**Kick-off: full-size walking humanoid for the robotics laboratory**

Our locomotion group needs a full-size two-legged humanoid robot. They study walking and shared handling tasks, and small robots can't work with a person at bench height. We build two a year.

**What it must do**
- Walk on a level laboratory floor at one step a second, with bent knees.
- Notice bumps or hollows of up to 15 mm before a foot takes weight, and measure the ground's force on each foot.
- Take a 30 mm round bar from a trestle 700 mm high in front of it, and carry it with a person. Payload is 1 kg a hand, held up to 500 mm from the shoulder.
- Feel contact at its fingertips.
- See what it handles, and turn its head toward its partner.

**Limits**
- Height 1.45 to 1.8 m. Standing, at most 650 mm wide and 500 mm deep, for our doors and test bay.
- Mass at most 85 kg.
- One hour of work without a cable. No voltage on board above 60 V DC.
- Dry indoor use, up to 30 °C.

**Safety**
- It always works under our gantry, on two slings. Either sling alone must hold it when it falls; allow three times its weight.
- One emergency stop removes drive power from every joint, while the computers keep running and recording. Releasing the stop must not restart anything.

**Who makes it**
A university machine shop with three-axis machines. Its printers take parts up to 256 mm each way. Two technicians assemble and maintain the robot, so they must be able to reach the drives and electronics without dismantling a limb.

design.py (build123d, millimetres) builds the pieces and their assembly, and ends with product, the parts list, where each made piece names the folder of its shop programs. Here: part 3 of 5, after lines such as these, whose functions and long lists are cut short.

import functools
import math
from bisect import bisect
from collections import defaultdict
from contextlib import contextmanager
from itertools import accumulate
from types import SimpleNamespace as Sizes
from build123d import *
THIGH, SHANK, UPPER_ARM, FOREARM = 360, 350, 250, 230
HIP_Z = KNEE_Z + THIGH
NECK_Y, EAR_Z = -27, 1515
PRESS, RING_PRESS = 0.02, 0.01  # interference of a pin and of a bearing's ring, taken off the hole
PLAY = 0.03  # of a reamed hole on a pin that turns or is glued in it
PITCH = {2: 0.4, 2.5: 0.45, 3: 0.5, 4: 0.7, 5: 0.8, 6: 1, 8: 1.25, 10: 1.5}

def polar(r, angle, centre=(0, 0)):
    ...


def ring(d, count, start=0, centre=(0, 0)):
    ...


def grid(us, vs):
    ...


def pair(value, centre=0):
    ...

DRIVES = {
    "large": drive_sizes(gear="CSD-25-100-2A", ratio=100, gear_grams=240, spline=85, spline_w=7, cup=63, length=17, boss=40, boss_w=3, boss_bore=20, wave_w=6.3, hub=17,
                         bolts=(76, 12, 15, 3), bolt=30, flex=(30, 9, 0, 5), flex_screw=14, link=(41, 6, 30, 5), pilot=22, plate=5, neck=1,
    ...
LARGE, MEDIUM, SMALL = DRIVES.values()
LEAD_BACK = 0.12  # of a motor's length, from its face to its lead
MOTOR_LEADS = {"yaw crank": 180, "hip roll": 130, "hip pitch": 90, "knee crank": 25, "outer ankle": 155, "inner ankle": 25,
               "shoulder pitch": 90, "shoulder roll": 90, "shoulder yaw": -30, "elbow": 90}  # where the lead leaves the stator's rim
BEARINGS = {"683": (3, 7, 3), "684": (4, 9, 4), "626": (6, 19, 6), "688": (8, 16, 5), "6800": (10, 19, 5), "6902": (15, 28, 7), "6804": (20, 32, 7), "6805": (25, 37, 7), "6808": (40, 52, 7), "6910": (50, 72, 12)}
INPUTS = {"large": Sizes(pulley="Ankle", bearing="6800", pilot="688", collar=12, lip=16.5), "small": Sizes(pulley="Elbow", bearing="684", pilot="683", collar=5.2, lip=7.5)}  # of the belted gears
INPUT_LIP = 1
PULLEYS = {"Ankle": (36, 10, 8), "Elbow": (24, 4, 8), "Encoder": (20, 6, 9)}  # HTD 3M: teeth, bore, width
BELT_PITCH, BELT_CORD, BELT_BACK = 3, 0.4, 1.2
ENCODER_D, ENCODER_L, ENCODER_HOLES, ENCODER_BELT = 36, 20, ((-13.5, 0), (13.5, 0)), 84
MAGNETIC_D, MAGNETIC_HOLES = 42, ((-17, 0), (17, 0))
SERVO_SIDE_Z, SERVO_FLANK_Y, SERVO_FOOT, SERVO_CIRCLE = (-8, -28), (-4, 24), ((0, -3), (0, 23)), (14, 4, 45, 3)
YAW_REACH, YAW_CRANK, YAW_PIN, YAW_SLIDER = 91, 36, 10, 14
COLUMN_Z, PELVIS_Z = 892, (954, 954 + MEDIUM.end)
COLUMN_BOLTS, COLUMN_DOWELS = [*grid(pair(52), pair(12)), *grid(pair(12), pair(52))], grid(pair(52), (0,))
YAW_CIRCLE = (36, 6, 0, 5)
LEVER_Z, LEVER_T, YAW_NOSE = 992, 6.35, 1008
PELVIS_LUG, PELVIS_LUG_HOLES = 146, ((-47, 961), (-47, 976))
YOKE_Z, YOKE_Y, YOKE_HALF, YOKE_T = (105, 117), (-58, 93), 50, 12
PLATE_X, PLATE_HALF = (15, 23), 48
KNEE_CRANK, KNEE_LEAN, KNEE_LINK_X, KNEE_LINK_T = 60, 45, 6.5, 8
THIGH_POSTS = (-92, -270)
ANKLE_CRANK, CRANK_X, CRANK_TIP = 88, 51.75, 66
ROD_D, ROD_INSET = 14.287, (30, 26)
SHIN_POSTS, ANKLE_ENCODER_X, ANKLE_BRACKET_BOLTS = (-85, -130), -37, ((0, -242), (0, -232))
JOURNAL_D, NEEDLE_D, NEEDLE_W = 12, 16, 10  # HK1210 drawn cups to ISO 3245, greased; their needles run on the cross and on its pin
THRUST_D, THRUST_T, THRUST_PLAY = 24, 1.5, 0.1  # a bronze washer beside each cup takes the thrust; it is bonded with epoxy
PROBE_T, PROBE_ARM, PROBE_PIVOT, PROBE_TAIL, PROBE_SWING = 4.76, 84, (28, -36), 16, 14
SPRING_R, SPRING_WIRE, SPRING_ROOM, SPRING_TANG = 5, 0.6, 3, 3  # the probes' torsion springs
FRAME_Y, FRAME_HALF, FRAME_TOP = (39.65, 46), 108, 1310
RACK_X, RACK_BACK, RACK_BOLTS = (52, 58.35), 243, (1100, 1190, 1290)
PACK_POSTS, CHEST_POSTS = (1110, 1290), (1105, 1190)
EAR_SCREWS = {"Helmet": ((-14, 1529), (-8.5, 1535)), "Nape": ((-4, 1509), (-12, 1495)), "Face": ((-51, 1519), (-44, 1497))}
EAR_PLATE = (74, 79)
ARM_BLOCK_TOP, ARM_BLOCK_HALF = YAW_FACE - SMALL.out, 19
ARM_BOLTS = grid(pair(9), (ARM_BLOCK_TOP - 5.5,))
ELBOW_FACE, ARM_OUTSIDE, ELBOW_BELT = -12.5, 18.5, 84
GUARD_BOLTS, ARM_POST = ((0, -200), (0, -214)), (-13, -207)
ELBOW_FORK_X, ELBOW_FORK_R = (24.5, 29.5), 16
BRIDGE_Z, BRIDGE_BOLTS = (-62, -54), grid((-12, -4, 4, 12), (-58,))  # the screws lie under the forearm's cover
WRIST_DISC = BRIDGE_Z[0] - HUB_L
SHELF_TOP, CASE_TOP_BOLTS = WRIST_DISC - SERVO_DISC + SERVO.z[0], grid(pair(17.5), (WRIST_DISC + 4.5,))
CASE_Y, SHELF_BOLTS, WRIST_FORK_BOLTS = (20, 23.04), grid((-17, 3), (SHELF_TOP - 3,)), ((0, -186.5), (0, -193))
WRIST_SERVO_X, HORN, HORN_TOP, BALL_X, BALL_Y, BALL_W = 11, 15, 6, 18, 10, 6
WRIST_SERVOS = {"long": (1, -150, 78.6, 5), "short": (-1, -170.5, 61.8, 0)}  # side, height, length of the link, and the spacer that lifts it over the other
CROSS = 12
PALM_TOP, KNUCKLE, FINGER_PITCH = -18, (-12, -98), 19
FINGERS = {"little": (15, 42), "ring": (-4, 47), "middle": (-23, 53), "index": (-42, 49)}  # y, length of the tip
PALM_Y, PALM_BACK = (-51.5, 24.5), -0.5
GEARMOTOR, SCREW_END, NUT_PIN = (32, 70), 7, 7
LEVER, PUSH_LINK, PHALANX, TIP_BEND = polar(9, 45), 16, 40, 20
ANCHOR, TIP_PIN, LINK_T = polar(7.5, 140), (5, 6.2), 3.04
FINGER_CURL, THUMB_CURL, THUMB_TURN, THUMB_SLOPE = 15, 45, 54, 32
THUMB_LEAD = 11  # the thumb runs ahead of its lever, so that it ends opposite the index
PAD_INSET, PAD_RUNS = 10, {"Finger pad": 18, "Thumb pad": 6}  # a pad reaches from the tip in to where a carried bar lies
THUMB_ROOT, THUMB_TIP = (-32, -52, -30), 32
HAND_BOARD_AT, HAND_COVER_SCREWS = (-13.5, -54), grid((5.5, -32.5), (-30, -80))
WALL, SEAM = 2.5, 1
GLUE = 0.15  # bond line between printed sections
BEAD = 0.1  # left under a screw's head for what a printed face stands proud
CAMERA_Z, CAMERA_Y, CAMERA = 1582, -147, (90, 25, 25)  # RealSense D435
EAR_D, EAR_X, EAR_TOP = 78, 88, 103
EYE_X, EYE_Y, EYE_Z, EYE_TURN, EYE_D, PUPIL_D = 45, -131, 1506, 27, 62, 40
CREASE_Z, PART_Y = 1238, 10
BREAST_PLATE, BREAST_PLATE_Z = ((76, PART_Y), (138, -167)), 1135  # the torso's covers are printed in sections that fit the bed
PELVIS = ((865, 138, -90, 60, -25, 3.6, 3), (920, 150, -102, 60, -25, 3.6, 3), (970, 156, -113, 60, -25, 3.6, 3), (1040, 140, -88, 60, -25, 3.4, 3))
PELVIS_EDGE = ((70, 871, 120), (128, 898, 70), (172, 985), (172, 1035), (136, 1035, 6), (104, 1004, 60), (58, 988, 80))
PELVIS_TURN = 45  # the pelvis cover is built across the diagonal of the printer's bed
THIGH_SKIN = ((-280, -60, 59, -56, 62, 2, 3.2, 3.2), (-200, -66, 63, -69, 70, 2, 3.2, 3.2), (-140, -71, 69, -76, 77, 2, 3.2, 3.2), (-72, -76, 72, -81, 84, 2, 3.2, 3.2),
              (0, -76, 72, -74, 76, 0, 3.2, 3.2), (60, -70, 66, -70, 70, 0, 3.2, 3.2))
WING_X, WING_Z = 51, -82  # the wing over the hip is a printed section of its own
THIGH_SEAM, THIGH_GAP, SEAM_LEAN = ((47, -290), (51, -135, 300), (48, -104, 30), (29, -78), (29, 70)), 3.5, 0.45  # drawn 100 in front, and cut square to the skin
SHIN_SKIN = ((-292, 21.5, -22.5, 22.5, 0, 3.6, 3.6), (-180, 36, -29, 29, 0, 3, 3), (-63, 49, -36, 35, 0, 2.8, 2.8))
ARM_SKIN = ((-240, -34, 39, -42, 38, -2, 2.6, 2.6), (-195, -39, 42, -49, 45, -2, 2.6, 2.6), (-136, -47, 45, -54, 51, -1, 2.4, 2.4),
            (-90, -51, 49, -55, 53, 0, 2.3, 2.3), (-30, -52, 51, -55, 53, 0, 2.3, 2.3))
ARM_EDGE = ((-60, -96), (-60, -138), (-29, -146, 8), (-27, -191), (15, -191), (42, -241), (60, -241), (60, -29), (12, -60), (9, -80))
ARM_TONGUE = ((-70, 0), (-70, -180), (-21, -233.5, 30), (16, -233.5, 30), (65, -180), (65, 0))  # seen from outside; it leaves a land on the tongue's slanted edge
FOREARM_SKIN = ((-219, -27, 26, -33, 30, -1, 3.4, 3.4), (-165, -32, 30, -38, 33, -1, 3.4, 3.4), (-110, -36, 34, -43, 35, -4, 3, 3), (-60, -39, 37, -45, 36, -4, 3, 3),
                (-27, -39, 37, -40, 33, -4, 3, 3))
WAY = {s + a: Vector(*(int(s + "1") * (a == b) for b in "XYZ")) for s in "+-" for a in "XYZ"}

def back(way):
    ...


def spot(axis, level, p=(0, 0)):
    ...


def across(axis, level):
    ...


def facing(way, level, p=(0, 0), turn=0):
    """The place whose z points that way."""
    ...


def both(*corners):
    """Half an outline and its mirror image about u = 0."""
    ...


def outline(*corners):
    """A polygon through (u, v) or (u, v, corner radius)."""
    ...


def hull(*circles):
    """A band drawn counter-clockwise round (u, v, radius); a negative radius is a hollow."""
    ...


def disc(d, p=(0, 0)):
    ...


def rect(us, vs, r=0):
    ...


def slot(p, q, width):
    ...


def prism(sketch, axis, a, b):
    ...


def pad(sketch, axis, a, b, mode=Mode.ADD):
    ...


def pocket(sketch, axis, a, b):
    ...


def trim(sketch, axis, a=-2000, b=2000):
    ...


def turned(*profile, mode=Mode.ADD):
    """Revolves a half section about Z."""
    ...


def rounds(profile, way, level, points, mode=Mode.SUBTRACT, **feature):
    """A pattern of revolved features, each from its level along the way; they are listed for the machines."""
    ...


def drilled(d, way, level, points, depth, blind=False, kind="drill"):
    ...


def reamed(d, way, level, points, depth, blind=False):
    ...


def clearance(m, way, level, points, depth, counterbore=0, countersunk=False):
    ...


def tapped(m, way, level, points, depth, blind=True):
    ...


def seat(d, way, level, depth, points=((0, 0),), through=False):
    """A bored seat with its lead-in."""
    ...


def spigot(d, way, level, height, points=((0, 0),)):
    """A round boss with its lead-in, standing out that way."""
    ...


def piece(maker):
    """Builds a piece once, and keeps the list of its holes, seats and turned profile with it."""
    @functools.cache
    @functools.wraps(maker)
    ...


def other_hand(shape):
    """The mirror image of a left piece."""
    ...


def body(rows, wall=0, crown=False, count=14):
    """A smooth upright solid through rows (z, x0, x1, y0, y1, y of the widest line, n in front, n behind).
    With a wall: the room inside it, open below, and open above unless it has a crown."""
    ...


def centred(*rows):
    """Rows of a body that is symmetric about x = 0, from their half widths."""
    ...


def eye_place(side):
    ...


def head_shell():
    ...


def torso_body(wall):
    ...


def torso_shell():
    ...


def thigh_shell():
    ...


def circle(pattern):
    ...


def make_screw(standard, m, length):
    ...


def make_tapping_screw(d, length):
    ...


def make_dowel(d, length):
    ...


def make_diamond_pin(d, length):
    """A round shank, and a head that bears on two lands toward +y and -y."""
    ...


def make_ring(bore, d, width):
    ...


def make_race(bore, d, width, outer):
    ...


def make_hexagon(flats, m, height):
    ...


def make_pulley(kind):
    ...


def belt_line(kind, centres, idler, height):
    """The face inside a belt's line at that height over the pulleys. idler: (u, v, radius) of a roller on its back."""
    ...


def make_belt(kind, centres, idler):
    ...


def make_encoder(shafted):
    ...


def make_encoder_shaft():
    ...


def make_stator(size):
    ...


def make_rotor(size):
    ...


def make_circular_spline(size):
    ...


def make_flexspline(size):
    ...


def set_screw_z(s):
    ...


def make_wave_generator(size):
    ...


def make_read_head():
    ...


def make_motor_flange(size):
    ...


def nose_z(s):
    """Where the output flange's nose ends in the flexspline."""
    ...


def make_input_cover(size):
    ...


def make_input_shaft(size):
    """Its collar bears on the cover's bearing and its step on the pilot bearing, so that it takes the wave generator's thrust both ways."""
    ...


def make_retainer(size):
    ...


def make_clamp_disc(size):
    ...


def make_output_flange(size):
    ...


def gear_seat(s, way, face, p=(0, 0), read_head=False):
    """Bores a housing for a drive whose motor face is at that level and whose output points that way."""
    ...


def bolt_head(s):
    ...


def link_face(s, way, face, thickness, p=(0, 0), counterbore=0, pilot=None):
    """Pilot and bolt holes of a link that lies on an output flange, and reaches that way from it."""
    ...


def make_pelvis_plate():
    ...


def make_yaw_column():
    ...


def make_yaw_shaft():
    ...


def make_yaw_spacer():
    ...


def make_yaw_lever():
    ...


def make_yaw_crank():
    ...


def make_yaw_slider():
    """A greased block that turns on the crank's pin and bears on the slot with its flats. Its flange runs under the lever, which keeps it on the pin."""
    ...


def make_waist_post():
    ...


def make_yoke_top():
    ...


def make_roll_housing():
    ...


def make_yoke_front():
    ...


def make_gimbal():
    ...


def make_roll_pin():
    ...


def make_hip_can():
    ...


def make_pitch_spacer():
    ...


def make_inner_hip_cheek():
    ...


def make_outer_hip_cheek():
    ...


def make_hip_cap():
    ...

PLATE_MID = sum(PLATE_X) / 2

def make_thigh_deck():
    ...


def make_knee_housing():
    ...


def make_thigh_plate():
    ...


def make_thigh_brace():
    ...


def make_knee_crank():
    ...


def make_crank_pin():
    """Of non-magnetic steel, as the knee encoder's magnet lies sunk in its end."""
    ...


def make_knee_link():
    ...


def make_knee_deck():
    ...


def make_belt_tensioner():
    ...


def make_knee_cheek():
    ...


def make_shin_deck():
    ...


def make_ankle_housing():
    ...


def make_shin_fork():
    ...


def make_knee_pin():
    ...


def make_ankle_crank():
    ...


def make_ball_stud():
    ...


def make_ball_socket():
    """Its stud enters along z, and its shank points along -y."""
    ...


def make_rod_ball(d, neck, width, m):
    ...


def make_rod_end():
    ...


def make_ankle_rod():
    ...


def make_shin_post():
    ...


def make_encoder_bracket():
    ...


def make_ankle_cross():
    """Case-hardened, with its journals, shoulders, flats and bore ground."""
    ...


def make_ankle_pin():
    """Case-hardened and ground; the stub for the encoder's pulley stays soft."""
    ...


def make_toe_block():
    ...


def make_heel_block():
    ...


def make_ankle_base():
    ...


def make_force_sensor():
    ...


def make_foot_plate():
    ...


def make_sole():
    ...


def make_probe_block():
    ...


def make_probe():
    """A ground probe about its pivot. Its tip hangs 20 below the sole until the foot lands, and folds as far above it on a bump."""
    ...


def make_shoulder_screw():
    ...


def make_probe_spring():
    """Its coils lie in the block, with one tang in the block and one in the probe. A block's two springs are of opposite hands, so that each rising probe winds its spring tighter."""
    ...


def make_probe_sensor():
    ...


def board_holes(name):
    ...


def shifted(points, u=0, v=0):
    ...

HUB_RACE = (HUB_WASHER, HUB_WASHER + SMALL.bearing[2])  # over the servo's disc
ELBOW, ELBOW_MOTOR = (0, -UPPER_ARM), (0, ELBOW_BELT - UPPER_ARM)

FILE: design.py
@piece
def make_upper_arm():
    top, web = ARM_BLOCK_TOP - 1, ELBOW_FACE + SMALL.plate
    with BuildPart() as arm:
        pad(outline(*both((ARM_BLOCK_HALF, -128, 8), (ARM_BLOCK_HALF, top - 1), (ARM_BLOCK_HALF + 1, top), (24, top, 1), (24, -140, 20), (27, -166, 40), (20, -207, 30), (20, -222, 10), (29, -236, 20), (29, -UPPER_ARM - 29, 29))[::-1]),
            "X", ELBOW_FACE, ARM_OUTSIDE)
        pocket(rect(pair(40), (-300, -217)), "X", ELBOW_FACE + SMALL.end, 30)
        pocket(disc(SMALL.motor_d + 3, ELBOW_MOTOR), "X", web, 30)
        pocket(slot(ELBOW_MOTOR, (0, -120), 12), "X", web, 30)  # way of the motor's cable
        seat(SMALL.nose, "-X", web, SMALL.plate, [ELBOW_MOTOR], True)
        clearance(3, "+X", ELBOW_FACE, ring(*SMALL.face[:3], ELBOW_MOTOR), SMALL.plate, countersunk=True)
        gear_seat(SMALL, "+X", ELBOW_FACE, ELBOW, True)
        for way, y in (("+Y", -24), ("-Y", 24)):
            clearance(4, way, y, ARM_BOLTS, 5)
        tapped(3, "+X", ELBOW_FACE, GUARD_BOLTS, 9)
        tapped(3, "-X", ARM_OUTSIDE, grid(pair(ARM_POST[0]), ARM_POST[1:]), 8)
    return arm.part


@piece
def make_belt_guard():
    x = -ELBOW_FORK_X[0]
    with BuildPart() as guard:
        pad(hull((*ELBOW, 15), (*GUARD_BOLTS[0], 10)), "X", x + 0.5, x + 3)
        pad(slot(*GUARD_BOLTS, 14), "X", x + 3, ELBOW_FACE)
        pad(disc(12.8, ELBOW), "X", x, x + 0.5)
        spigot(10, "-X", x, 5, [ELBOW])
        clearance(3, "+X", x + 0.5, GUARD_BOLTS, ELBOW_FACE - x - 0.5, 3.2)
    return guard.part

def elbow_fork(x0, x1):
    pad(hull((0, 0, ELBOW_FORK_R), *((y, BRIDGE_Z[0] + 2, 2) for y in pair(ELBOW_FORK_R - 2))), "X", x0, x1)
    clearance(3, "-X" if x1 > 0 else "+X", x1, BRIDGE_BOLTS, 5, countersunk=True)


@piece
def make_outer_elbow_fork():
    out = ELBOW_FACE + SMALL.out
    with BuildPart() as fork:
        elbow_fork(*ELBOW_FORK_X)
        pad(disc(SMALL.collar), "X", out, ELBOW_FORK_X[0])
        link_face(SMALL, "+X", out, ELBOW_FORK_X[1] - out, counterbore=3.5)
    return fork.part


@piece
def make_inner_elbow_fork():
    with BuildPart() as fork:
        elbow_fork(-ELBOW_FORK_X[0], -ELBOW_FORK_X[1])
        seat(BEARINGS["6800"][1] - RING_PRESS, "+X", -ELBOW_FORK_X[1], 5, through=True)
    return fork.part


@piece
def make_forearm_bridge():
    x = ELBOW_FORK_X[0]
    with BuildPart() as bridge:
        pad(rect(pair(x), pair(ELBOW_FORK_R), 1), "Z", *BRIDGE_Z)
        clearance(3, "-Z", BRIDGE_Z[1], circle(SERVO_CIRCLE), 8, 3.2)
        for way, level in (("+X", -x), ("-X", x)):
            tapped(3, way, level, BRIDGE_BOLTS, 8)
    return bridge.part


# ================================================================ Wrist
SHELF_INSIDE, FOREARM_POSTS = -30.5, grid(pair(8), (SHELF_TOP - 3,))
SERVO_END_BOLTS = [(WRIST_SERVO_X + x, z) for _, z, *_ in WRIST_SERVOS.values() for x in SERVO_SIDE_Z]


@piece
def make_servo_shelf():
    with BuildPart() as shelf:
        pad(outline(*((x, y, 2) for y, x in both((10, SHELF_INSIDE), (CASE_Y[0], -22), (CASE_Y[0], 12)))), "Z", SHELF_TOP - 6, SHELF_TOP)
        clearance(3, "+Z", SHELF_TOP - 6, [(-y, x) for x, y in SERVO_FOOT], 6)
        for way, y in (("+Y", -CASE_Y[0]), ("-Y", CASE_Y[0])):
            tapped(3, way, y, SHELF_BOLTS, 6)
        tapped(3, "+X", SHELF_INSIDE, FOREARM_POSTS, 6)
    return shelf.part


@piece
def make_case_top():
    """The end of the forearm's case, with the bearing that it hangs from."""
    low, high = (WRIST_DISC + z for z in HUB_RACE)
    with BuildPart() as top:
        pad(rect(pair(22), pair(CASE_Y[0]), 1), "Z", low - 1, high + 1)
        seat(SMALL.bearing[1] - RING_PRESS, "+Z", low - 1, SMALL.bearing[2] + 1)
        pocket(disc(SMALL.lip), "Z", high, high + 1)
        for way, y in (("+Y", -CASE_Y[0]), ("-Y", CASE_Y[0])):
            tapped(3, way, y, CASE_TOP_BOLTS, 6)
    return top.part


@piece
def make_case_side():
    with BuildPart() as side:
        pad(outline((-22, WRIST_DISC + 9, 2), (-22, -176, 5), (-6, -198, 3), (8, -198, 3), (8, -96, 8), (22, WRIST_DISC, 3), (22, WRIST_DISC + 9, 2)), "Y", *CASE_Y)
        pocket(rect((-16, 2), (-108, -80), 4), "Y", *CASE_Y)
        pocket(rect((-15, 1), (-142, -123), 4), "Y", *CASE_Y)
        pocket(slot((-7, -153), (-7, -170), 6), "Y", *CASE_Y)
        clearance(3, "-Y", CASE_Y[1], [*CASE_TOP_BOLTS, *SHELF_BOLTS, *SERVO_END_BOLTS, *WRIST_FORK_BOLTS], LINK_T)
    return side.part


@piece
def make_wrist_fork():
    ear, z = CROSS / 2 + 0.1, -FOREARM
    with BuildPart() as fork:
        pad(outline(*both((CASE_Y[0], -183, 1), (CASE_Y[0], -198, 3), (10, z + 16, 6), (10, z - 6), (ear, z - 6), (ear, z + 20, 4))), "X", -4.5, 4.5)
        trim(outline(*both((4.5, -180), (4.5, z - 4.5, 4.5))), "Y")
        reamed(3 + PLAY, "+Y", -10, [(0, z)], 20)
        for way, y in (("+Y", -CASE_Y[0]), ("-Y", CASE_Y[0])):
            tapped(3, way, y, WRIST_FORK_BOLTS, 6)
    return fork.part


@piece
def make_wrist_cross():
    half = CROSS / 2
    with BuildPart() as cross:
        pad(rect(pair(half), pair(4.5), 2), "Y", -half, half)
        reamed(3 - PRESS, "+Y", -half, [(0, 0)], CROSS)
        reamed(3 - PRESS, "+X", -half, [(0, 0)], CROSS)
    return cross.part


@piece
def make_hand_plate():
    ear, top, face = CROSS / 2 + 0.1, PALM_TOP + 5, BALL_X - BALL_W / 2
    with BuildPart() as plate:
        pad(outline((-20, -38, 4), (-1, -38, 3), (3, -16, 10), (face, -8, 2), (face, 8, 2), (3, 18, 4), (-20, 18, 4)), "Z", PALM_TOP, top)
        root = ((7.5, top - 1), (7.5, top), (4.5, top, 2.5))
        for x0, x1 in ((-10, -ear), (ear, 8)):
            pad(outline(*both(*root, (4.5, 4.5, 4.5))), "X", x0, x1)
        pad(outline(*both(*root, (4.5, -4, 2.5), (BALL_Y + 3, -3, 2.5), (BALL_Y + 3, 2.5, 2.5), (4, 4, 4))), "X", 8, face)
        reamed(3 + PLAY, "-X", face, [(0, 0)], face + 10)
        tapped(2, "-X", face, grid(pair(BALL_Y), (0,)), face - 8, False)
        drilled(3.2, "-Z", top, HAND_PLATE_SCREWS, 5)
    return plate.part


@piece
def make_horn():
    with BuildPart() as horn:
        pad(hull((0, 0, 5.5), (0, HORN, 3)), "Z", 1, HORN_TOP)
        pocket(disc(6), "Z", 1, 3.5)
        clearance(3, "-Z", HORN_TOP, [(0, 0)], 2.5, countersunk=True)
        tapped(2, "-Z", HORN_TOP, [(0, HORN)], 5, False)
    return horn.part


@piece
def make_ball_link():
    with BuildPart() as eye:
        pad(disc(8), "Z", -1.2, 1.2)
        rounds([(0, 3), (2.2, 3), (5, 7), (5, 14, 0.4), (0, 14)], "+Y", 0, [(0, 0)], Mode.ADD)
        Sphere(2.8, mode=Mode.SUBTRACT)
        tapped(3, "-Y", 14, [(0, 0)], 7, False)
    return eye.part


# ================================================================ Hand
HAND_PLATE_SCREWS = ((-4, -32.5), (-4, -13.5), (-3.5, 6.5))
CHEEK, SLOT = 6.8, LINK_T / 2 + 0.25


@functools.cache
def digit_room():
    """What a gearmotor, its nut and the knuckle take out of a housing."""
    with BuildPart() as room:
        pad(disc(16.2), "Z", GEARMOTOR[0], GEARMOTOR[1] + 20)
        pad(disc(5), "Z", 25, GEARMOTOR[0])
        pad(rect((-3.7, 10.2), pair(4.2)), "Z", 5, GEARMOTOR[0] - 2)
        pad(rect((0, 14), pair(4.2)), "Z", 5, 18)
        pad(rect(pair(16), pair(CHEEK + 0.25)), "Z", -12, 10.5)
    return room.part


THUMB_MOUNT = Location(Plane(THUMB_ROOT, x_dir=(1, 0, 0), z_dir=(0, 1, 0)))
THUMB_AXIS = Vector(0, -math.cos(math.radians(THUMB_SLOPE)), math.sin(math.radians(THUMB_SLOPE)))
THUMB_KNUCKLE = Location(Plane(Vector(0, -2, -19) - THUMB_AXIS * 72, x_dir=(0, -THUMB_AXIS.Z, THUMB_AXIS.Y), z_dir=THUMB_AXIS))


@piece
def make_palm():
    x, z = KNUCKLE
    with BuildPart() as palm:
        pad(outline((-22, PALM_TOP), (PALM_BACK, PALM_TOP), (PALM_BACK, z + 6, 4), (x + 4, z - 5, 4), (x - 4, z - 5, 4), (-22, z + 2, 3), (-22, -75, 10), (-28, -52, 20), (-28, PALM_TOP - 22), (-22, PALM_TOP - 22)),
            "Y", *PALM_Y)
        pad(outline((-42.5, 20, 5), (-42.5, THUMB_ROOT[1], 4), (THUMB_ROOT[0], THUMB_ROOT[1] - 7, 5), (-21, PALM_Y[0]), (-21, 20)), "Z", THUMB_ROOT[2] - 10.5, THUMB_ROOT[2] + 10.5)
        for y, _ in FINGERS.values():
            add(Pos(x, y, z) * digit_room(), mode=Mode.SUBTRACT)
            pocket(rect(pair(2.5, y), (z + GEARMOTOR[1], PALM_TOP)), "X", x, PALM_BACK)  # way of the motor's lead
        add(THUMB_MOUNT * (digit_room() - prism(outline((12.3, -20), (20, -20), (20, 30), (11, 30), (11, 8), (12.3, 5)), "Y", -10, 10)), mode=Mode.SUBTRACT)
        add(THUMB_MOUNT * prism(rect((-16, -8), pair(CHEEK + 0.25)), "Z", 10, 13), mode=Mode.SUBTRACT)
        drilled(3, "+Y", PALM_Y[0], [KNUCKLE], 80)
        drilled(2, "+Y", PALM_Y[0], [(x + ANCHOR[0], z + ANCHOR[1])], 80)
        reamed(3 + PLAY, "-Z", PALM_TOP, [THUMB_ROOT[:2]], 24)
        drilled(2.3, "-Z", PALM_TOP, HAND_PLATE_SCREWS, 9)
        drilled(1.7, "-X", PALM_BACK, [*HAND_COVER_SCREWS, *shifted(board_holes("Hand board"), *HAND_BOARD_AT)], 6)
    return palm.part


@piece
def make_hand_cover():
    top, roof = 6.6, 5.2
    with BuildPart() as cover:
        pad(rect((-49, 22), (-88, -23), 6), "X", PALM_BACK, top)
        chamfer(cover.faces().sort_by(Axis.X)[-1].edges(), 1)
        pocket(rect(pair(32, HAND_BOARD_AT[0]), pair(22, HAND_BOARD_AT[1]), 2), "X", PALM_BACK, roof)
        pocket(rect(pair(5, HAND_BOARD_AT[0]), (-40, -20)), "X", PALM_BACK, roof)
        for y, _ in FINGERS.values():
            pocket(rect(pair(3, y), (-90, -20)), "X", PALM_BACK, 3)  # ways of the leads
        drilled(2.4, "-X", top, HAND_COVER_SCREWS, top - PALM_BACK)
        drilled(4.6, "-X", top, HAND_COVER_SCREWS, top - 1.5)
    return cover.part


def knuckle(lever=LEVER):
    """The hub and the lever that a push link turns."""
    pad(hull((0, 0, 4.5), (2, -8, 4), (*lever, 2.8)), "Y", -CHEEK, CHEEK)


def knuckle_holes(lever=LEVER):
    pocket(rect(pair(15), (-5.5, 15)), "Y", -SLOT, SLOT)
    reamed(3 + PLAY, "+Y", -CHEEK, [(0, 0)], 2 * CHEEK)
    reamed(2 + PLAY, "+Y", -CHEEK, [lever], 2 * CHEEK)


def fingertip(start, length, run):
    """The last phalanx, with the seat of its sensor and pad."""
    tip = ((-length, 2.5, -2.5, 1.5, 0, 2.5, 2.5), (3 - length, 5, -5.5, 4, 0, 3.5, 2.5), (14 - length, 6.3, -6, 5.5, 0, 4, 2.6), (-start, 6.5, -5.5, 6, 0, 4, 3))
    add(Rot(0, 0, -90) * body(centred(*tip), 0, False, 8))
    pocket(slot((0, PAD_INSET - length), (0, PAD_INSET + run - length), 8.2), "X", -7, -3.5)
    drilled(2, "+X", -3.5, [(0, PAD_INSET - length)], 10)  # the sensor's lead is potted in this hole


@piece
def make_phalanx():
    with BuildPart() as phalanx:
        knuckle()
        pad(outline((-1.5, -6), (-6, -14, 4), (-6, -30, 10), (-4.4, -PHALANX - 4.5, 4.3), (4.4, -PHALANX - 4.5, 4.3), (6.5, -26, 10), (6.5, -8, 2)), "Y", -CHEEK, CHEEK)
        knuckle_holes()
        pocket(outline((-9, 0), (-9, -17), (-3.3, -19), (-3.3, -30), (9, -30), (9, -19), (3.2, -16), (1.5, 0)), "Y", -SLOT, SLOT)
        pocket(rect(pair(10), (-50, -28)), "Y", -3.9, 3.9)
        reamed(2 + PLAY, "+Y", -CHEEK, [(0, -PHALANX)], 2 * CHEEK)
    return phalanx.part


def swung(p, angle):
    """A point (x, z) after a turn toward the palm."""
    return polar(math.hypot(*p), math.degrees(math.atan2(p[1], p[0])) - angle)


@piece
def make_fingertip(length):
    pin = swung(TIP_PIN, -TIP_BEND)
    with BuildPart() as tip:
        pad(hull((0, 0, 4), (0, -11, 4), (*pin, 2.8)), "Y", -3.65, 3.65)
        fingertip(8.5, length, PAD_RUNS["Finger pad"])
        pocket(rect(pair(12), (-5, 15)), "Y", -SLOT, SLOT)
        reamed(2 + PLAY, "+Y", -3.65, [(0, 0)], 7.3)
        reamed(2 + PLAY, "+Y", -3.65, [pin], 7.3)
    return tip.part


@piece
def make_thumb_tip():
    with BuildPart() as tip:
        fingertip(8, THUMB_TIP, PAD_RUNS["Thumb pad"])
        knuckle()
        knuckle_holes()
    return tip.part


@piece
def make_thumb_housing():
    lever = swung(LEVER, -THUMB_LEAD)
    with BuildPart() as housing:
        knuckle(lever)
        pad(outline(*both((3, -3), (6.5, -12), (9, -22))), "Y", -CHEEK + 0.5, CHEEK - 0.5)
        add(THUMB_KNUCKLE * prism(outline((-10, 72, 2), (-10, 14, 8), (-4.5, -5, 4), (5, -5, 4), (12, 12, 10), (12, 72, 2)), "Y", -9.6, 9.6))
        add(THUMB_KNUCKLE * digit_room(), mode=Mode.SUBTRACT)
        add(THUMB_KNUCKLE * prism(rect((-6.5, 12), (72, 92)), "Y", -10, 10), mode=Mode.SUBTRACT)
        reamed(3 + PLAY, "+X", -9.6, [tuple(THUMB_KNUCKLE.position)[1:]], 19.2)
        knuckle_holes(lever)
    return housing.part


@piece
def make_hand_link(length):
    with BuildPart() as link:
        pad(hull((0, 0, 2.6), (-20, -length / 2, -18), (0, -length, 2.6), (20, -length / 2, -18)) if length > 20 else slot((0, 0), (0, -length), 5.2), "Y", -LINK_T / 2, LINK_T / 2)
        reamed(2 + PLAY, "+Y", -LINK_T / 2, [(0, 0), (0, -length)], LINK_T)
    return link.part


@piece
def make_lead_nut():
    with BuildPart() as nut:
        pad(rect((-3.5, 9.8), pair(4), 0.5), "Z", -3, 3)
        pocket(rect((3.4, 16), pair(1.7), 1.65), "Z", -3, 3)
        tapped(4, "-Z", 3, [(0, 0)], 6, False)
        reamed(2 + PLAY, "+Y", -4, [(NUT_PIN, 0)], 8)
    return nut.part


@piece
def make_gearmotor():
    with BuildPart() as case:
        turned((4.1, GEARMOTOR[0]), (16, GEARMOTOR[0], 0.4), (16, GEARMOTOR[1], 0.4), (0, GEARMOTOR[1]), (0, GEARMOTOR[0] + 8), (4.1, GEARMOTOR[0] + 8))
    return case.part


@piece
def make_lead_screw():
    with BuildPart() as screw:
        turned((0, SCREW_END), (4, SCREW_END, 0.4), (4, GEARMOTOR[0] + 7.9), (0, GEARMOTOR[0] + 7.9))
    return screw.part


@piece
def make_long_pin(d):
    with BuildPart() as pin:
        pad(disc(d), "Z", 0, PALM_Y[1] - PALM_Y[0])
    return pin.part


@piece
def make_finger_pad(run):
    """A silicone cap that seals a chamber of air over the barometric chip."""
    with BuildPart() as cap:
        extrude(slot((0, 0), (0, run), 8.4), 3.4, dir=WAY["+Z"], taper=1)
        chamfer(cap.faces().sort_by(Axis.Z)[-1].edges(), 0.8)
        extrude(slot((0, 0), (0, run), 5.6), 2, dir=WAY["+Z"], taper=2, mode=Mode.SUBTRACT)
    return cap.part


@piece
def make_pressure_sensor():
    with BuildPart() as chip:
        pad(rect(pair(1.8), pair(1.8)), "Z", 0, 1.2)
    return chip.part


# ================================================================ Covers, cut from the skin
def posts(outer, way, level, points, reach=120, d=10):
    """Posts from the frame's face at that level out to the skin, each with a sunk screw that travels that way."""
    far = level - reach * int(way[0] + "1")
    for p in points:
        add(prism(disc(d, p), way[1], level, far) & outer)
    clearance(3, way, far, points, reach, reach - POST_FLOOR)


POST_FLOOR = 3
POST_SEAT = POST_FLOOR + BEAD
FACE_SEAM = ((NECK_Y, EAR_Z), (-3, 1574, 14), (-20, 1596, 24), (-68, 1599, 120), (-104, 1590), (-128, 1553), (-170, 1553))
NAPE_SEAM = ((NECK_Y, EAR_Z), (0, 1528), (0, 1544), (110, 1632))


def head_part(region, screws):
    trim(offset(outline(*region), -SEAM / 2, kind=Kind.INTERSECTION, mode=Mode.PRIVATE).face(), "X")
    for way, x in (("-X", EAR_X), ("+X", -EAR_X)):
        drilled(3.2, way, x, screws, EAR_X - EAR_PLATE[1])


@piece
def make_face():
    with BuildPart() as face:
        add(head_shell())
        head_part((*FACE_SEAM, (-170, 1350), (NECK_Y, 1350)), EAR_SCREWS["Face"])
        for side in (1, -1):
            add(eye_place(side) * prism(disc(EYE_D + 0.2), "Z", -14, 10), mode=Mode.SUBTRACT)
        pocket(outline((-63, 1481), (-82, 1452, 40), (-68, 1415), (-69, 1414.6), (-83.1, 1452, 41), (-63.8, 1481.6)), "X", -120, 120)  # cheek lines
    return face.part


@piece
def make_helmet():
    with BuildPart() as helmet:
        add(head_shell())
        head_part((*FACE_SEAM, (-170, 1660), (110, 1660), *NAPE_SEAM[:0:-1]), EAR_SCREWS["Helmet"])
        for side in (1, -1):
            pocket(outline((-104, 1591), (-148, 1581), (-148, 1577), (-104, 1586)), "X", side * 48.5, side * 80)  # slits beside the camera
    return helmet.part


@piece
def make_nape():
    with BuildPart() as nape:
        add(head_shell())
        head_part((*NAPE_SEAM, (110, 1350), (NECK_Y, 1350)), EAR_SCREWS["Nape"])
    return nape.part


@piece
def make_ear():
    top = EAR_TOP - EAR_X
    with BuildPart() as ear:
        turned((18, -20.5), (21, -20.5), (22.7, -18.2), (22.7, -17.6), (21.7, -16.9), (21.7, top - 3), (62, top - 3), (EAR_D - 6, top - 8), (EAR_D - 6, 0.2), (EAR_D - 1, 0.2), (EAR_D - 1, top - 6), (EAR_D - 11, top), (0, top), (0, top - 3), (18, top - 3))
        for axis in "XY":  # four sprung arms with barbs snap into the head's frame
            pocket(rect(pair(2.5), (-21, 0)), axis, -12, 12)
    return ear.part


@piece
def make_eye_ring():
    with BuildPart() as bezel:
        turned((8, -13), (EYE_D, -13), (EYE_D, -1.5), (EYE_D - 4, -1.5), (PUPIL_D + 0.2, -4.5), (PUPIL_D + 0.2, -7), (PUPIL_D - 4, -7), (PUPIL_D - 4, -11), (8, -11))
    return bezel.part


@piece
def make_eye_lens():
    with BuildPart() as lens:
        turned((0, -7), (PUPIL_D, -7), (PUPIL_D, -3.5, 1), (0, -3.5))
    return lens.part


@piece
def make_camera():
    w, d, h = CAMERA
    with BuildPart() as camera:
        pad(rect(pair(w / 2), pair(h / 2, CAMERA_Z), 12), "Y", CAMERA_Y, CAMERA_Y + d)
        for x, lens in ((-32, 7), (-17, 8), (3, 11), (32, 8)):
            drilled(lens, "+Y", CAMERA_Y, [(x, CAMERA_Z)], 0.8)
    return camera.part


@piece
def make_breast_plate():
    with BuildPart() as plate:
        add(torso_shell())
        trim(offset(outline(*both(*BREAST_PLATE)), -GLUE, kind=Kind.INTERSECTION, mode=Mode.PRIVATE).face(), "Z", BREAST_PLATE_Z + GLUE, 1400)
    return plate.part


@piece
def make_torso_cover(front, upper):
    with BuildPart() as cover:
        add(torso_shell())
        trim(rect((-200, PART_Y - GLUE) if front else (PART_Y, 300), (CREASE_Z + GLUE * front, 1500) if upper else (1000, CREASE_Z)), "X", GLUE / 2, 250)
        if front:
            pocket(outline(*both(*BREAST_PLATE)), "Z", BREAST_PLATE_Z, 1400)
        if front and not upper:
            posts(torso_body(0), "-X", FRAME_HALF, grid((-sum(FRAME_Y) / 2,), CHEST_POSTS))
        if not front:
            posts(torso_body(0), "-Y", RACK_BACK, [(sum(RACK_X) / 2, PACK_POSTS[upper])], 30)
    return cover.part


@piece
def make_pelvis_cover():
    outer = body(centred(*PELVIS))
    with BuildPart() as shell:
        add(outer)
        add(body(centred(*PELVIS), WALL), mode=Mode.SUBTRACT)
        trim(outline(*both(*PELVIS_EDGE)), "Y", -150, -30)
        trim(outline(*both((180, -150), (180, -66.5), (154.5, -41))), "Z")
        pocket(outline((-83, 890), (-70, 955, 24), (-30, 955), (-30, 890)), "X", -200, 200)
        for way, side in (("-X", 1), ("+X", -1)):
            posts(outer, way, side * PELVIS_LUG, PELVIS_LUG_HOLES, 30)
    with BuildPart() as cover:
        add(shell.part.transform_shape(Matrix(Rot(0, 0, PELVIS_TURN).wrapped.Transformation())))
    return cover.part


@piece
def make_thigh_cover(side, wing):
    with BuildPart() as cover:
        add(thigh_shell())
        trim(rect((WING_X, 100), (WING_Z + GLUE, 100)) if wing else rect(pair(100), (-300, WING_Z)), "Y")
        other_half = outline(*((x + side * THIGH_GAP / 2, *rest) for x, *rest in THIGH_SEAM), (-side * 160, 70), (-side * 160, -290))
        add(Solid.extrude(across("Y", -100) * other_half, (-100 * SEAM_LEAN, 100, 0)), mode=Mode.SUBTRACT)
        pocket(rect((-120, 13.5) if side > 0 else (-2, 120), (-300, 80)), "Y", 0, 120)  # the knee's link swings in this gap
        if not wing:
            posts(body(THIGH_SKIN), "-Y", PLATE_HALF, grid((side * PLATE_MID,), THIGH_POSTS), 50)
    return cover.part


@piece
def make_shin_cover():
    outer = body(centred(*SHIN_SKIN), 0, False, 6)
    with BuildPart() as cover:
        add(outer)
        add(body(centred(*SHIN_SKIN), 2, False, 6), mode=Mode.SUBTRACT)
        pocket(disc(200, (0, 26)), "X", -60, 60)
        pocket(rect(pair(12.5), (-300, -224), 6), "X", -60, 0)
        posts(outer, "-Y", 20, grid((0,), SHIN_POSTS), 30)
    return cover.part


@piece
def make_arm_cover():
    with BuildPart() as cover:
        add(body(ARM_SKIN))
        add(body(ARM_SKIN, 2), mode=Mode.SUBTRACT)
        trim(outline(*ARM_EDGE), "Y")
        trim(outline(*ARM_TONGUE), "X")
        pocket(slot((0, -125), (0, -200), 7), "Y", -70, 70)
        posts(body(ARM_SKIN), "-X", ARM_OUTSIDE, [ARM_POST], 40, 16)
        pocket(disc(11, ARM_POST), "X", ARM_OUTSIDE + POST_FLOOR, 60)
    return cover.part


@piece
def make_forearm_cover():
    with BuildPart() as cover:
        add(body(FOREARM_SKIN))
        add(body(FOREARM_SKIN, 2), mode=Mode.SUBTRACT)
        pocket(rect(pair(31), (-74, 0), 9), "Y", -60, 60)
        for ys in ((-60, -30), (20, 60)):
            pocket(rect(ys, (-72, 0), 6), "X", -60, 60)
        pocket(outline((-40, -56), (-40, -20), (-13, -20)), "X", 0, 60)  # room for the arm cover's tongue
        pocket(hull((0, -180, 2.5), (0, -60, 5)), "Y", -60, 0)
        pocket(rect((-24, 21), (-240, -82), 8), "X", 0, 60)
        pocket(rect(pair(13), (-240, -128), 6), "X", -60, 0)
        posts(body(FOREARM_SKIN), "+X", SHELF_INSIDE, FOREARM_POSTS, 20, 9)
    return cover.part


# ================================================================ Placing the copies
ALUMINIUM, STEEL, CASE_STEEL = "aluminium 7075-T6", "alloy steel 42CrMo4", "case-hardening steel 16MnCr5"
BLACK, GREY, SKIN = "#3c3c3c anodised aluminium", "#6e6e6c anodised aluminium", "#b9b8b4 plastic"
CATALOGUE, PLACES, BODIES = {}, defaultdict(list), defaultdict(list)
LISTS, TERMINALS = defaultdict(list), {}
STEPS = [LISTS["order"]]


@piece
def make_right(maker, *sizes):
    return other_hand(maker(*sizes))


def made(name, maker, *sizes, material=ALUMINIUM, finish=BLACK, plane=("X", 0), **words):
    """plane: the plane that the piece is symmetric about; None if its right-hand copy is a piece of its own."""
    CATALOGUE[name] = Sizes(maker=maker, sizes=sizes, plane=plane, entry={"folder": name.lower().replace(" ", "_"), "material": material, "finish": finish, **words})
    if plane is None:
        CATALOGUE[name + " right"] = Sizes(maker=make_right, sizes=(maker, *sizes), plane=None, entry={**CATALOGUE[name].entry, "folder": CATALOGUE[name].entry["folder"] + "_right"})


def bought(name, sold_as, maker, *sizes, plane=("X", 0), **words):
    CATALOGUE.setdefault(name, Sizes(maker=maker, sizes=sizes, plane=plane, entry={"bought": sold_as, **words}))
    return name


def copies(name):
    shape = CATALOGUE[name].maker(*CATALOGUE[name].sizes)
    return [place * shape for place in PLACES[name]]


def entry(name):
    """A piece as the product lists it; a bought unit lists its tapped holes."""
    item = CATALOGUE[name]
    taps = [f for f in item.maker(*item.sizes).features if f["kind"] == "tap"] if "grams" in item.entry else []
    threads = [{"male": False, "d": f["m"], "pitch": PITCH[f["m"]], "from": f["at"], "to": tuple(Vector(f["at"]) + WAY[f["way"]] * f["thread"])} for f in taps]
    return {**item.entry, "threads": threads + item.entry.get("threads", [])} if threads else item.entry


def male(m, start, end):
    return {"male": True, "d": m, "pitch": PITCH[m], "from": start, "to": end}


class Frame:
    """A place on the robot's middle (side ""), or on its left side, which the right side mirrors."""

    def __init__(self, side="", place=Location()):
        self.side, self.place, self.sign = side, place, -1 if side == "right" else 1

    def __mul__(self, place):
        return Frame(self.side, self.place * place)

    def name(self, name):
        return name if name == "torso" or not self.side else f"{self.side} {name}"

    def point(self, p=(0, 0, 0)):
        x, y, z = (self.place * Pos(*p)).position
        return [round(v, 10) for v in (self.sign * x, y, z)]

    def way(self, way):
        x, y, z = (self.place * Pos(*(WAY[way] if isinstance(way, str) else way))).position - self.place.position
        return [round(v, 11) for v in (self.sign * x, y, z)]

    def step(self, names, way, travel=60, **words):
        """way: the direction of a straight move into place, or a list of moves from the place outward."""
        if isinstance(way, list):
            way, words["path"] = None, [self.way(move) for move in way]
        STEPS[-1].append({"put": names, **({"from": [-v for v in self.way(way)], "travel": travel} if way else {}), **words})

    def copy(self, name, body, place=Location()):
        here, item = self * place, CATALOGUE[name]
        origin, x, z = (0, 0, 0), Vector(1, 0, 0), Vector(0, 0, 1)
        if self.sign < 0:
            if item.plane is None:
                name = name[:-6] if name.endswith(" right") else name + " right"
            axis, level = item.plane or ("X", 0)
            origin, x, z = spot(axis, 2 * level), -x if axis == "X" else x, -z if axis == "Z" else z
        PLACES[name].append(Location(Plane(here.point(origin), x_dir=here.way(x), z_dir=here.way(z))))
        BODIES[self.name(body)].append(f"{name}-{len(PLACES[name])}")
        return BODIES[self.name(body)][-1]

    def put(self, name, body, way=None, place=Location(), **joins):
        """One copy, which travels that way into its place; press=, glue= and so on name the copies that it is joined to."""
        copy = self.copy(name, body, place)
        self.step([copy], way)
        for kind, others in joins.items():
            LISTS["joins"] += [[copy, other, kind] for other in ([others] if isinstance(others, str) else others)]
        return copy

    def unit(self, names, bodies, way=None, place=Location()):
        """The fixed and the moving part of a bought unit."""
        parts = [self.copy(name, body, place) for name, body in zip(names, bodies)]
        self.step(parts, way)
        return parts

    def screws(self, m, length, body, way, level, points, standard="ISO4762", sunk=0):
        title = {"ISO4762": "Cap screw", "ISO10642": "Countersunk screw", "ISO4026": "Set screw", "TAPPING": "Tapping screw"}[standard]
        if standard == "TAPPING":
            name = bought(f"{title} {m}x{length}", f"TAPPING {m}x{length}", make_tapping_screw, m, length, finish="blackened steel")
        else:
            name = bought(f"{title} M{m}x{length}", f"{standard} M{m}x{length}", make_screw, standard, m, length, finish="blackened steel")
        self.step([self.copy(name, body, facing(back(way), level, p)) for p in points], way, length + 12 + sunk)

    def dowel(self, d, length, body, way, level, p, **joins):
        """level: where its leading end comes to lie."""
        return self.put(bought(f"Dowel {d}x{length}", f"ISO2338 {d}x{length}", make_dowel, d, length), body, way, facing(back(way), level, p), **joins)

    def dowels(self, d, body, way, level, points, part):
        """A dowel and a diamond pin that locate a plate on a part's face at that level, before its screws are tightened. The diamond's lands stand across the line between them."""
        length, floor = 4 * d, level + 2 * d * int(way[0] + "1")
        self.dowel(d, length, body, way, floor, points[0], press=part)
        diamond = bought(f"Diamond pin {d}x{length}", f"diamond locating pin {d} x {length}, hardened, shank m6, head f7", make_diamond_pin, d, length, grams=round(0.0052 * d ** 2 * length, 1), material="steel")
        self.put(diamond, body, way, facing(back(way), floor, points[1]), press=part)

    def bearing(self, kind, outer, inner, way, level, p=(0, 0), housing=None, shaft=None, journal=None):
        """level: the face at which it enters. It is pressed into a housing and on a shaft; on a journal it slides, with retaining compound. Returns the inner and the outer ring."""
        listed = kind not in ("684", "6808", "6910")
        words = [{} if listed else {"grams": round(0.0034 * (BEARINGS[kind][1] ** 2 - BEARINGS[kind][0] ** 2) * BEARINGS[kind][2] * share, 1), "material": "steel"} for share in (0.4, 0.6)]
        sold_as = f"BEARING {kind}" if listed else "ball bearing {}-2RS {} x {} x {}".format(kind, *BEARINGS[kind])
        names = [bought(f"Bearing {kind} {part}", sold_as, make_race, *BEARINGS[kind], part == "outer", **w) for part, w in zip(("inner", "outer"), words)]
        rings = self.unit(names, (inner, outer), way, facing(way, level, p))
        LISTS["joins"] += [[rings[k], other, kind] for k, other, kind in ((0, shaft, "press"), (0, journal, "glue"), (1, housing, "press")) if other]
        return rings

    @contextmanager
    def group(self, name, way, **words):
        """What is built aside, and then travels that way into its place."""
        STEPS.append([])
        yield
        steps = STEPS.pop()
        name = f"{self.name(name)} {len(LISTS['groups']) + 1}"
        LISTS["groups"].append(name)
        STEPS[-1].append({"group": name, "steps": steps})
        self.step(["@" + name], way, **words)

    def axis(self, way):
        return [self.sign * v for v in self.way(way)]

    def joint(self, name, on, moves, way, p=(0, 0, 0), kind="hinge", **words):
        axis = self.way(way) if kind == "slide" else self.axis(way)
        LISTS["joints"].append({"name": self.name(name), "type": kind, "on": self.name(on), "moves": self.name(moves), "at": self.point(p), "axis": axis, **words})

    def loop(self, first, second, way, p=(0, 0, 0), **words):
        LISTS["loops"].append({"between": [self.name(first), self.name(second)], "at": self.point(p), "axis": self.axis(way), **words})

    def couple(self, follows, drive, between, **words):
        LISTS["couples"].append({"follows": self.name(follows), "drive": self.name(drive), "between": between, **words})

    def terminal(self, name, body, p):
        TERMINALS[self.name(name)] = (self.name(body), self.point(p))

    def cable(self, start, end, d, stops):
        """stops: (body, point). At each the cable follows the circle through it and its neighbours."""
        first, last = (TERMINALS.get(self.name(name)) or TERMINALS[name] for name in (start, end))
        stops = [first, *((self.name(body), p) for body, p in stops), last]
        chords = [Vector(q) - Vector(p) for (_, p), (_, q) in zip(stops, stops[1:])]
        ways = [(a / a.length ** 2 + b / b.length ** 2).normalized() for a, b in zip(chords, chords[1:])] or [chords[0].normalized()]
        ends = [chords[k] * (2 * chords[k].dot(ways[k]) / chords[k].length ** 2) - ways[k] for k in (0, -1)]
        ways = [ends[0], *ways[:len(stops) - 2], ends[1]]
        LISTS["cables"].append({"d": d, "finish": "black rubber", "through": [[body, list(p), [round(v, 4) for v in way]] for (body, p), way in zip(stops, ways)]})

    def rim(self, name, body, d, z, *angles):
        """The terminals on the rim of a round unit: one, or the way in and the way on of a bus."""
        for ending, angle in zip(("", " on"), angles):
            self.terminal(name + ending, body, (*polar(d / 2, angle), z))

    def driven(self, joint, by, rated, peak, radians, **words):
        LISTS["drives"].append({"joint": self.name(joint), "by": by, "rated": rated, "peak": peak, "speed": round(math.degrees(radians)), **words})

def catalogue_drives():
    for size, s in DRIVES.items():
        title, gear = size.capitalize(), f"Harmonic Drive {s.gear} strain wave gear set"
        bought(f"{title} stator", s.motor, make_stator, size, grams=round(0.62 * s.motor_grams), material="steel", finish=GREY)
        bought(f"{title} rotor", s.motor, make_rotor, size, grams=round(0.38 * s.motor_grams), material="steel", finish="#585858 paint")
        for part, maker, share in (("circular spline", make_circular_spline, 0.45), ("flexspline", make_flexspline, 0.2), ("wave generator", make_wave_generator, 0.35)):
            bought(f"{title} {part}", gear, maker, size, plane=("Y" if part == "flexspline" else "X", 0), grams=round(share * s.gear_grams), material="steel")
        for part in ("inner", "outer"):
            bought(f"{title} output bearing {part}", s.race, make_race, *s.bearing, part == "outer", grams=round(s.race_grams * (0.35 if part == "inner" else 0.65)), material="steel")
        bought(f"{title} encoder ring", f"magnetic scale ring for an absolute encoder, bore {s.collar}", make_ring, s.collar + 0.05, s.lip - 1.5, 2, grams=3, material="steel", finish=BLACK)
        for part, maker in (("motor flange", make_motor_flange), ("retainer", make_retainer), ("clamp disc", make_clamp_disc), ("output flange", make_output_flange)):
            made(f"{title} {part}", maker, size, plane=("Y" if part in ("clamp disc", "output flange") else "X", 0))
        if size in INPUTS:
            made(f"{title} input cover", make_input_cover, size)
            made(f"{title} input shaft", make_input_shaft, size, material="stainless steel 303", finish="stainless steel")
    bought("Encoder read head", "absolute magnetic encoder read head 5 V SSI", make_read_head, grams=0.15, material="FR4", finish="dark green plastic")
    bought("Magnetic encoder", "contactless absolute encoder 42 mm 14 bit 12 V CANopen", make_encoder, False, grams=45, material="aluminium", finish=GREY)
    bought("Encoder magnet", "MAGNET 6x3", make_dowel, 6, 3)
    bought("Shaft encoder", "absolute shaft encoder 36 mm 14 bit 12 V CANopen", make_encoder, True, grams=55, material="aluminium", finish=GREY)
    bought("Encoder spindle", "absolute shaft encoder 36 mm 14 bit 12 V CANopen", make_encoder_shaft, grams=7, material="stainless steel")
    for kind, (teeth, bore, _) in PULLEYS.items():
        bought(f"{kind} pulley", f"HTD 3M timing pulley {teeth} teeth, bore {bore}", make_pulley, kind, grams=round(teeth ** 2 / 55), material="aluminium", finish=GREY)


def set_screw(at, body, z, r):
    at.screws(3, 4, body, "-Y", r + 4, [(0, z)], "ISO4026")


def pulley(at, kind, body, way="-Z", flat=True):
    _, bore, width = PULLEYS[kind]
    wheel = at.put(f"{kind} pulley", body, way)
    set_screw(at, body, width / 2, bore / 2 - 0.5 * flat)
    return wheel


def belt(at, kind, centres, body, idler=None):
    width = PULLEYS[kind][2]
    length = BELT_PITCH * round(belt_line(kind, centres, idler, BELT_CORD).outer_wire().length / BELT_PITCH)
    name = bought(f"{kind} belt", f"HTD {length}-3M high-power timing belt, {width - 2} wide", make_belt, kind, centres, idler, plane=("Z", width / 2), grams=round(length * width / 450),
                  material="rubber", finish="black rubber")
    copy = at.copy(name, body)
    at.step([copy], None, in_place="wound")
    return copy


def motor(at, size, fixed, rotor, plate, way="+Z"):
    """A motor on a plate of that thickness. Returns its stator and rotor."""
    s, title = DRIVES[size], size.capitalize()
    parts = at.unit((f"{title} stator", f"{title} rotor"), (fixed, rotor), way)
    joint = rotor.rsplit(" ", 1)[0]
    at.rim(f"{joint} motor", fixed, s.motor_d, -LEAD_BACK * s.motor_l, MOTOR_LEADS[joint])
    at.screws(s.face[3], {13: 20, 5: 12, 6: 12, 4: 8}[plate], fixed, "-Z", plate, circle(s.face), "ISO10642")
    return parts


def drive(at, size, housing, name, fixed, moving, axis="+Z", turn=0, encoder=0, belted=False):
    """Builds a strain-wave drive into its housing. axis: the way of the joint that it turns; turn: how its output is clocked;
    encoder: the side on which a ring encoder is read. Returns the motor's stator and rotor, or the input pulley."""
    s, title, rotor = DRIVES[size], size.capitalize(), f"{name} rotor"
    output = at * Rot(0, 0, turn)
    inner, outer = at.unit((f"{title} output bearing inner", f"{title} output bearing outer"), (moving, fixed), "+Z", Pos(0, 0, s.floor))
    LISTS["joins"].append([outer, housing, "press"])
    flange = output.put(f"{title} output flange", moving, "-Z", press=inner)
    if encoder:
        at.put(f"{title} encoder ring", moving, "-Z", Pos(0, 0, s.end - 2), glue=flange)
        reader = at * Rot(0, 0, 90 - 90 * encoder) * Pos(0, s.lip / 2, s.end)
        reader.put("Encoder read head", fixed, "-Z", glue=housing)
        reader.terminal(f"{name} read head", fixed, (0, 5, 0.3))
    at.put(f"{title} retainer", fixed, "+Z")
    output.put(f"{title} clamp disc", moving, "+Z")
    cup = output.put(f"{title} flexspline", moving, "+Z")
    output.screws(s.flex[3], s.flex_screw, moving, "+Z", s.cup_end - s.boss_w, circle(s.flex))
    pilot = at.bearing(INPUTS[size].pilot, moving, rotor, "+Z", nose_z(s), housing=flange)[0] if belted else None
    at.put(f"{title} circular spline", fixed, "+Z")
    with at.group(f"{name} input", "+Z"):
        if belted:
            kind = INPUTS[size].pulley
            cover = at.put(f"{title} input cover", fixed)
            race = at.bearing(INPUTS[size].bearing, fixed, rotor, "-Z", s.plate + INPUT_LIP, housing=cover)[0]
            at.put(f"{title} input shaft", rotor, "-Z", press=race, glue=pilot)
            source = pulley(at * Pos(0, 0, -0.5 - PULLEYS[kind][2]), kind, rotor, "+Z")
        else:
            at.put(f"{title} motor flange", fixed)
            source = motor(at, size, fixed, rotor, s.plate)
        wave = at.put(f"{title} wave generator", rotor, "-Z")
        set_screw(at, rotor, set_screw_z(s), s.shaft[0] / 2 - 0.5)
    at.screws(s.bolts[3], s.bolt, fixed, "-Z", bolt_head(s), circle(s.bolts))
    at.joint(rotor, fixed, rotor, axis)
    at.couple(rotor, name, [wave, cup], ratio=-s.ratio, unit=True)
    return source


def link_screws(at, s, body, grip, length):
    at.screws(s.link[3], length, body, "-Z", s.out + grip, circle(s.link))


def magnetic_encoder(at, name, body, *leads):
    """Its sensing face is at z = 0 and looks along +z."""
    at.put("Magnetic encoder", body, "+Z")
    at.rim(name, body, MAGNETIC_D, -ENCODER_L / 2, *leads)
    at.screws(3, 20, body, "+Z", 6 - ENCODER_L, MAGNETIC_HOLES)


def catalogue_legs():
    made("Pelvis plate", make_pelvis_plate)
    made("Waist post", make_waist_post)
    for name, maker in (("Yaw column", make_yaw_column), ("Yaw shaft", make_yaw_shaft), ("Yaw spacer", make_yaw_spacer), ("Yaw crank", make_yaw_crank), ("Yoke top", make_yoke_top),
                        ("Roll housing", make_roll_housing), ("Yoke front", make_yoke_front), ("Hip motor can", make_hip_can), ("Pitch spacer", make_pitch_spacer),
                        ("Thigh brace", make_thigh_brace), ("Knee crank", make_knee_crank), ("Knee link", make_knee_link), ("Knee deck", make_knee_deck), ("Shin deck", make_shin_deck),
                        ("Ankle crank", make_ankle_crank), ("Toe block", make_toe_block), ("Heel block", make_heel_block), ("Ankle base", make_ankle_base), ("Foot plate", make_foot_plate),
                        ("Knee pin", make_knee_pin), ("Belt tensioner", make_belt_tensioner)):
        made(name, maker)
    for name, maker in (("Inner hip cheek", make_inner_hip_cheek), ("Outer hip cheek", make_outer_hip_cheek), ("Knee cheek", make_knee_cheek), ("Shin fork", make_shin_fork),
                        ("Encoder bracket", make_encoder_bracket), ("Probe block", make_probe_block)):
        made(name, maker, plane=("Y", 0))
    for name, maker in (("Hip gimbal", make_gimbal), ("Thigh deck", make_thigh_deck), ("Knee housing", make_knee_housing), ("Thigh plate", make_thigh_plate),
                        ("Ankle housing", make_ankle_housing), ("Shin post", make_shin_post)):
        made(name, maker, plane=None)
    made("Roll pin", make_roll_pin, material=STEEL, finish="blackened steel")
    made("Crank pin", make_crank_pin, material="stainless steel 303", finish="stainless steel")
    for name, maker in (("Ankle cross", make_ankle_cross), ("Ankle pin", make_ankle_pin)):
        made(name, maker, material=CASE_STEEL, finish="blackened steel")
    made("Yaw lever", make_yaw_lever, material="steel C45", finish="blackened steel")
    made("Yaw slider", make_yaw_slider, material="bronze CuSn12", finish="bronze")
    made("Hip cap", make_hip_cap, finish=GREY)
    made("Ankle rod", make_ankle_rod, finish=GREY)
    made("Ground probe", make_probe, finish=GREY, plane=("X", PROBE_T / 2))
    made("Sole", make_sole, material="rubber NR", finish="black rubber")
    reach = ANKLE_CRANK - CRANK_TIP
    bought("Ball stud", "angle ball joint, ball 20, hardened stud M10, shank M8", make_ball_stud, grams=52, material="steel", threads=[male(10, (0, 0, -reach), (0, 0, -reach - 14))])
    bought("Ball socket", "angle ball joint, ball 20, hardened stud M10, shank M8", make_ball_socket, grams=75, material="steel", finish=GREY, threads=[male(8, (0, 4 - ROD_INSET[0], 0), (0, -14 - ROD_INSET[0], 0))])
    bought("Rod end", "high-misalignment rod end M8, bore 8", make_rod_end, grams=33, material="steel", finish=GREY, threads=[male(8, (0, ROD_INSET[1] - 4, 0), (0, ROD_INSET[1] + 14, 0))])
    bought("Rod end ball", "high-misalignment rod end M8, bore 8", make_rod_ball, 20, 13, 18, 8, grams=25, material="steel")
    bought("Lock nut M8", "ISO4035 M8", make_hexagon, 13, 8, 4)
    bought("Knee link bush", "bronze plain bush 10 x 12 x 8", make_ring, 10.05, 12, KNEE_LINK_T, grams=2, material="bronze")
    bought("Ankle needle bearing", "drawn cup needle roller bearing HK1210 12 x 16 x 10", make_ring, JOURNAL_D + PLAY, NEEDLE_D, NEEDLE_W, grams=4.6, material="steel")
    bought("Ankle thrust washer", "bronze thrust washer 12 x 24 x 1.5", make_ring, JOURNAL_D + 0.25, THRUST_D, THRUST_T, grams=4.4, material="bronze")
    bought("Force sensor", "ME K3R110 three-axis force and torque sensor with CAN amplifier 12 V", make_force_sensor, grams=330, material="aluminium", finish=BLACK)
    bought("Probe screw", "shoulder screw 5 x 8 M4", make_shoulder_screw, grams=3, material="steel", finish="blackened steel", threads=[male(4, (0, 0, 0), (0, 0, -8))])
    for name, wound in (("Probe spring", "left"), ("Probe spring right", "right")):
        bought(name, f"torsion spring {SPRING_WIRE} x {2 * SPRING_R}, 3.25 coils, {wound}-hand, axial tangs, fitted with 90 degrees of preload", make_probe_spring, plane=None, grams=0.25, material="spring steel")
    bought("Probe sensor", "position sensor module with two Hall heads, 12 V CAN", make_probe_sensor, plane=("Y", 0), grams=8, material="ABS", finish="black plastic")


def yaw(at, plate):
    """One hip's yaw column, drive and slotted lever; the frame stands on the floor under the hip. Returns the yoke's top."""
    gear = at * Pos(0, YAW_REACH, PELVIS_Z[0])
    by = drive(gear, "medium", plate, "yaw crank", "torso", "yaw crank")
    column = at.put("Yaw column", "torso", "+Z")
    at.dowels(5, "torso", "-Z", PELVIS_Z[0], COLUMN_DOWELS, column)
    at.screws(5, 30, "torso", "-Z", PELVIS_Z[1] - 12, COLUMN_BOLTS)
    crank = gear.put("Yaw crank", "yaw crank", "-Z", Pos(0, 0, MEDIUM.out))
    link_screws(gear, MEDIUM, "yaw crank", 2.8, 10)
    gear.dowel(YAW_PIN, 16, "yaw crank", "-Z", MEDIUM.out, (0, -YAW_CRANK), press=crank)
    gear.put("Yaw slider", "yaw slider", "-Z", Pos(0, -YAW_CRANK, MEDIUM.out + 7))
    rings = [at.bearing("6910", "torso", "hip yoke", way, z, housing=part)[0] for way, z, part in (("+Z", COLUMN_Z, column), ("-Z", PELVIS_Z[1], plate))]
    shaft = at.put("Yaw shaft", "hip yoke", "+Z", press=rings)
    at.put("Yaw spacer", "hip yoke", "-Z")
    at.put("Yaw lever", "hip yoke", "-Z")
    at.screws(5, 16, "hip yoke", "-Z", LEVER_Z + LEVER_T, circle(YAW_CIRCLE), "ISO10642")
    at.put("Encoder magnet", "hip yoke", "-Z", Pos(0, 0, YAW_NOSE - 2), glue=shaft)
    top = at * Pos(0, 0, HIP_Z)
    yoke = top.put("Yoke top", "hip yoke", "+Z")
    top.screws(5, 16, "hip yoke", "+Z", YOKE_Z[0] + 5.2, circle(YAW_CIRCLE))
    at.joint("hip yaw", "torso", "hip yoke", "+Z", (0, 0, sum(PELVIS_Z) / 2), range=[-10, 20])
    gear.joint("yaw crank", "torso", "yaw crank", "+Z", (0, 0, MEDIUM.floor))
    pin = (0, YAW_REACH - YAW_CRANK, LEVER_Z + LEVER_T / 2)
    at.joint("yaw slider", "hip yoke", "yaw slider", "+Y", pin, "slide")
    at.loop("yaw slider", "yaw crank", "+Z", pin)
    at.driven("hip yaw", by, 26, 30, 5)
    return yoke


def shaft_encoder(wheels, face, grip, screw, fixed, name, *leads):
    """An encoder whose pulley lies the belt's centre distance along y from the pulley at the origin."""
    at = wheels * Pos(0, ENCODER_BELT, face)
    (at * Rot(0, 0, 180)).unit(("Shaft encoder", "Encoder spindle"), (fixed, name), "+Z")
    at.screws(3, screw, fixed, "-Z", grip, ENCODER_HOLES)
    at.joint(name, fixed, name, "+Z")
    at.rim(name, fixed, ENCODER_D, 5 - ENCODER_L, *leads)
    return pulley(wheels * Pos(0, ENCODER_BELT, 0) * Rot(0, 0, 180), "Encoder", name)
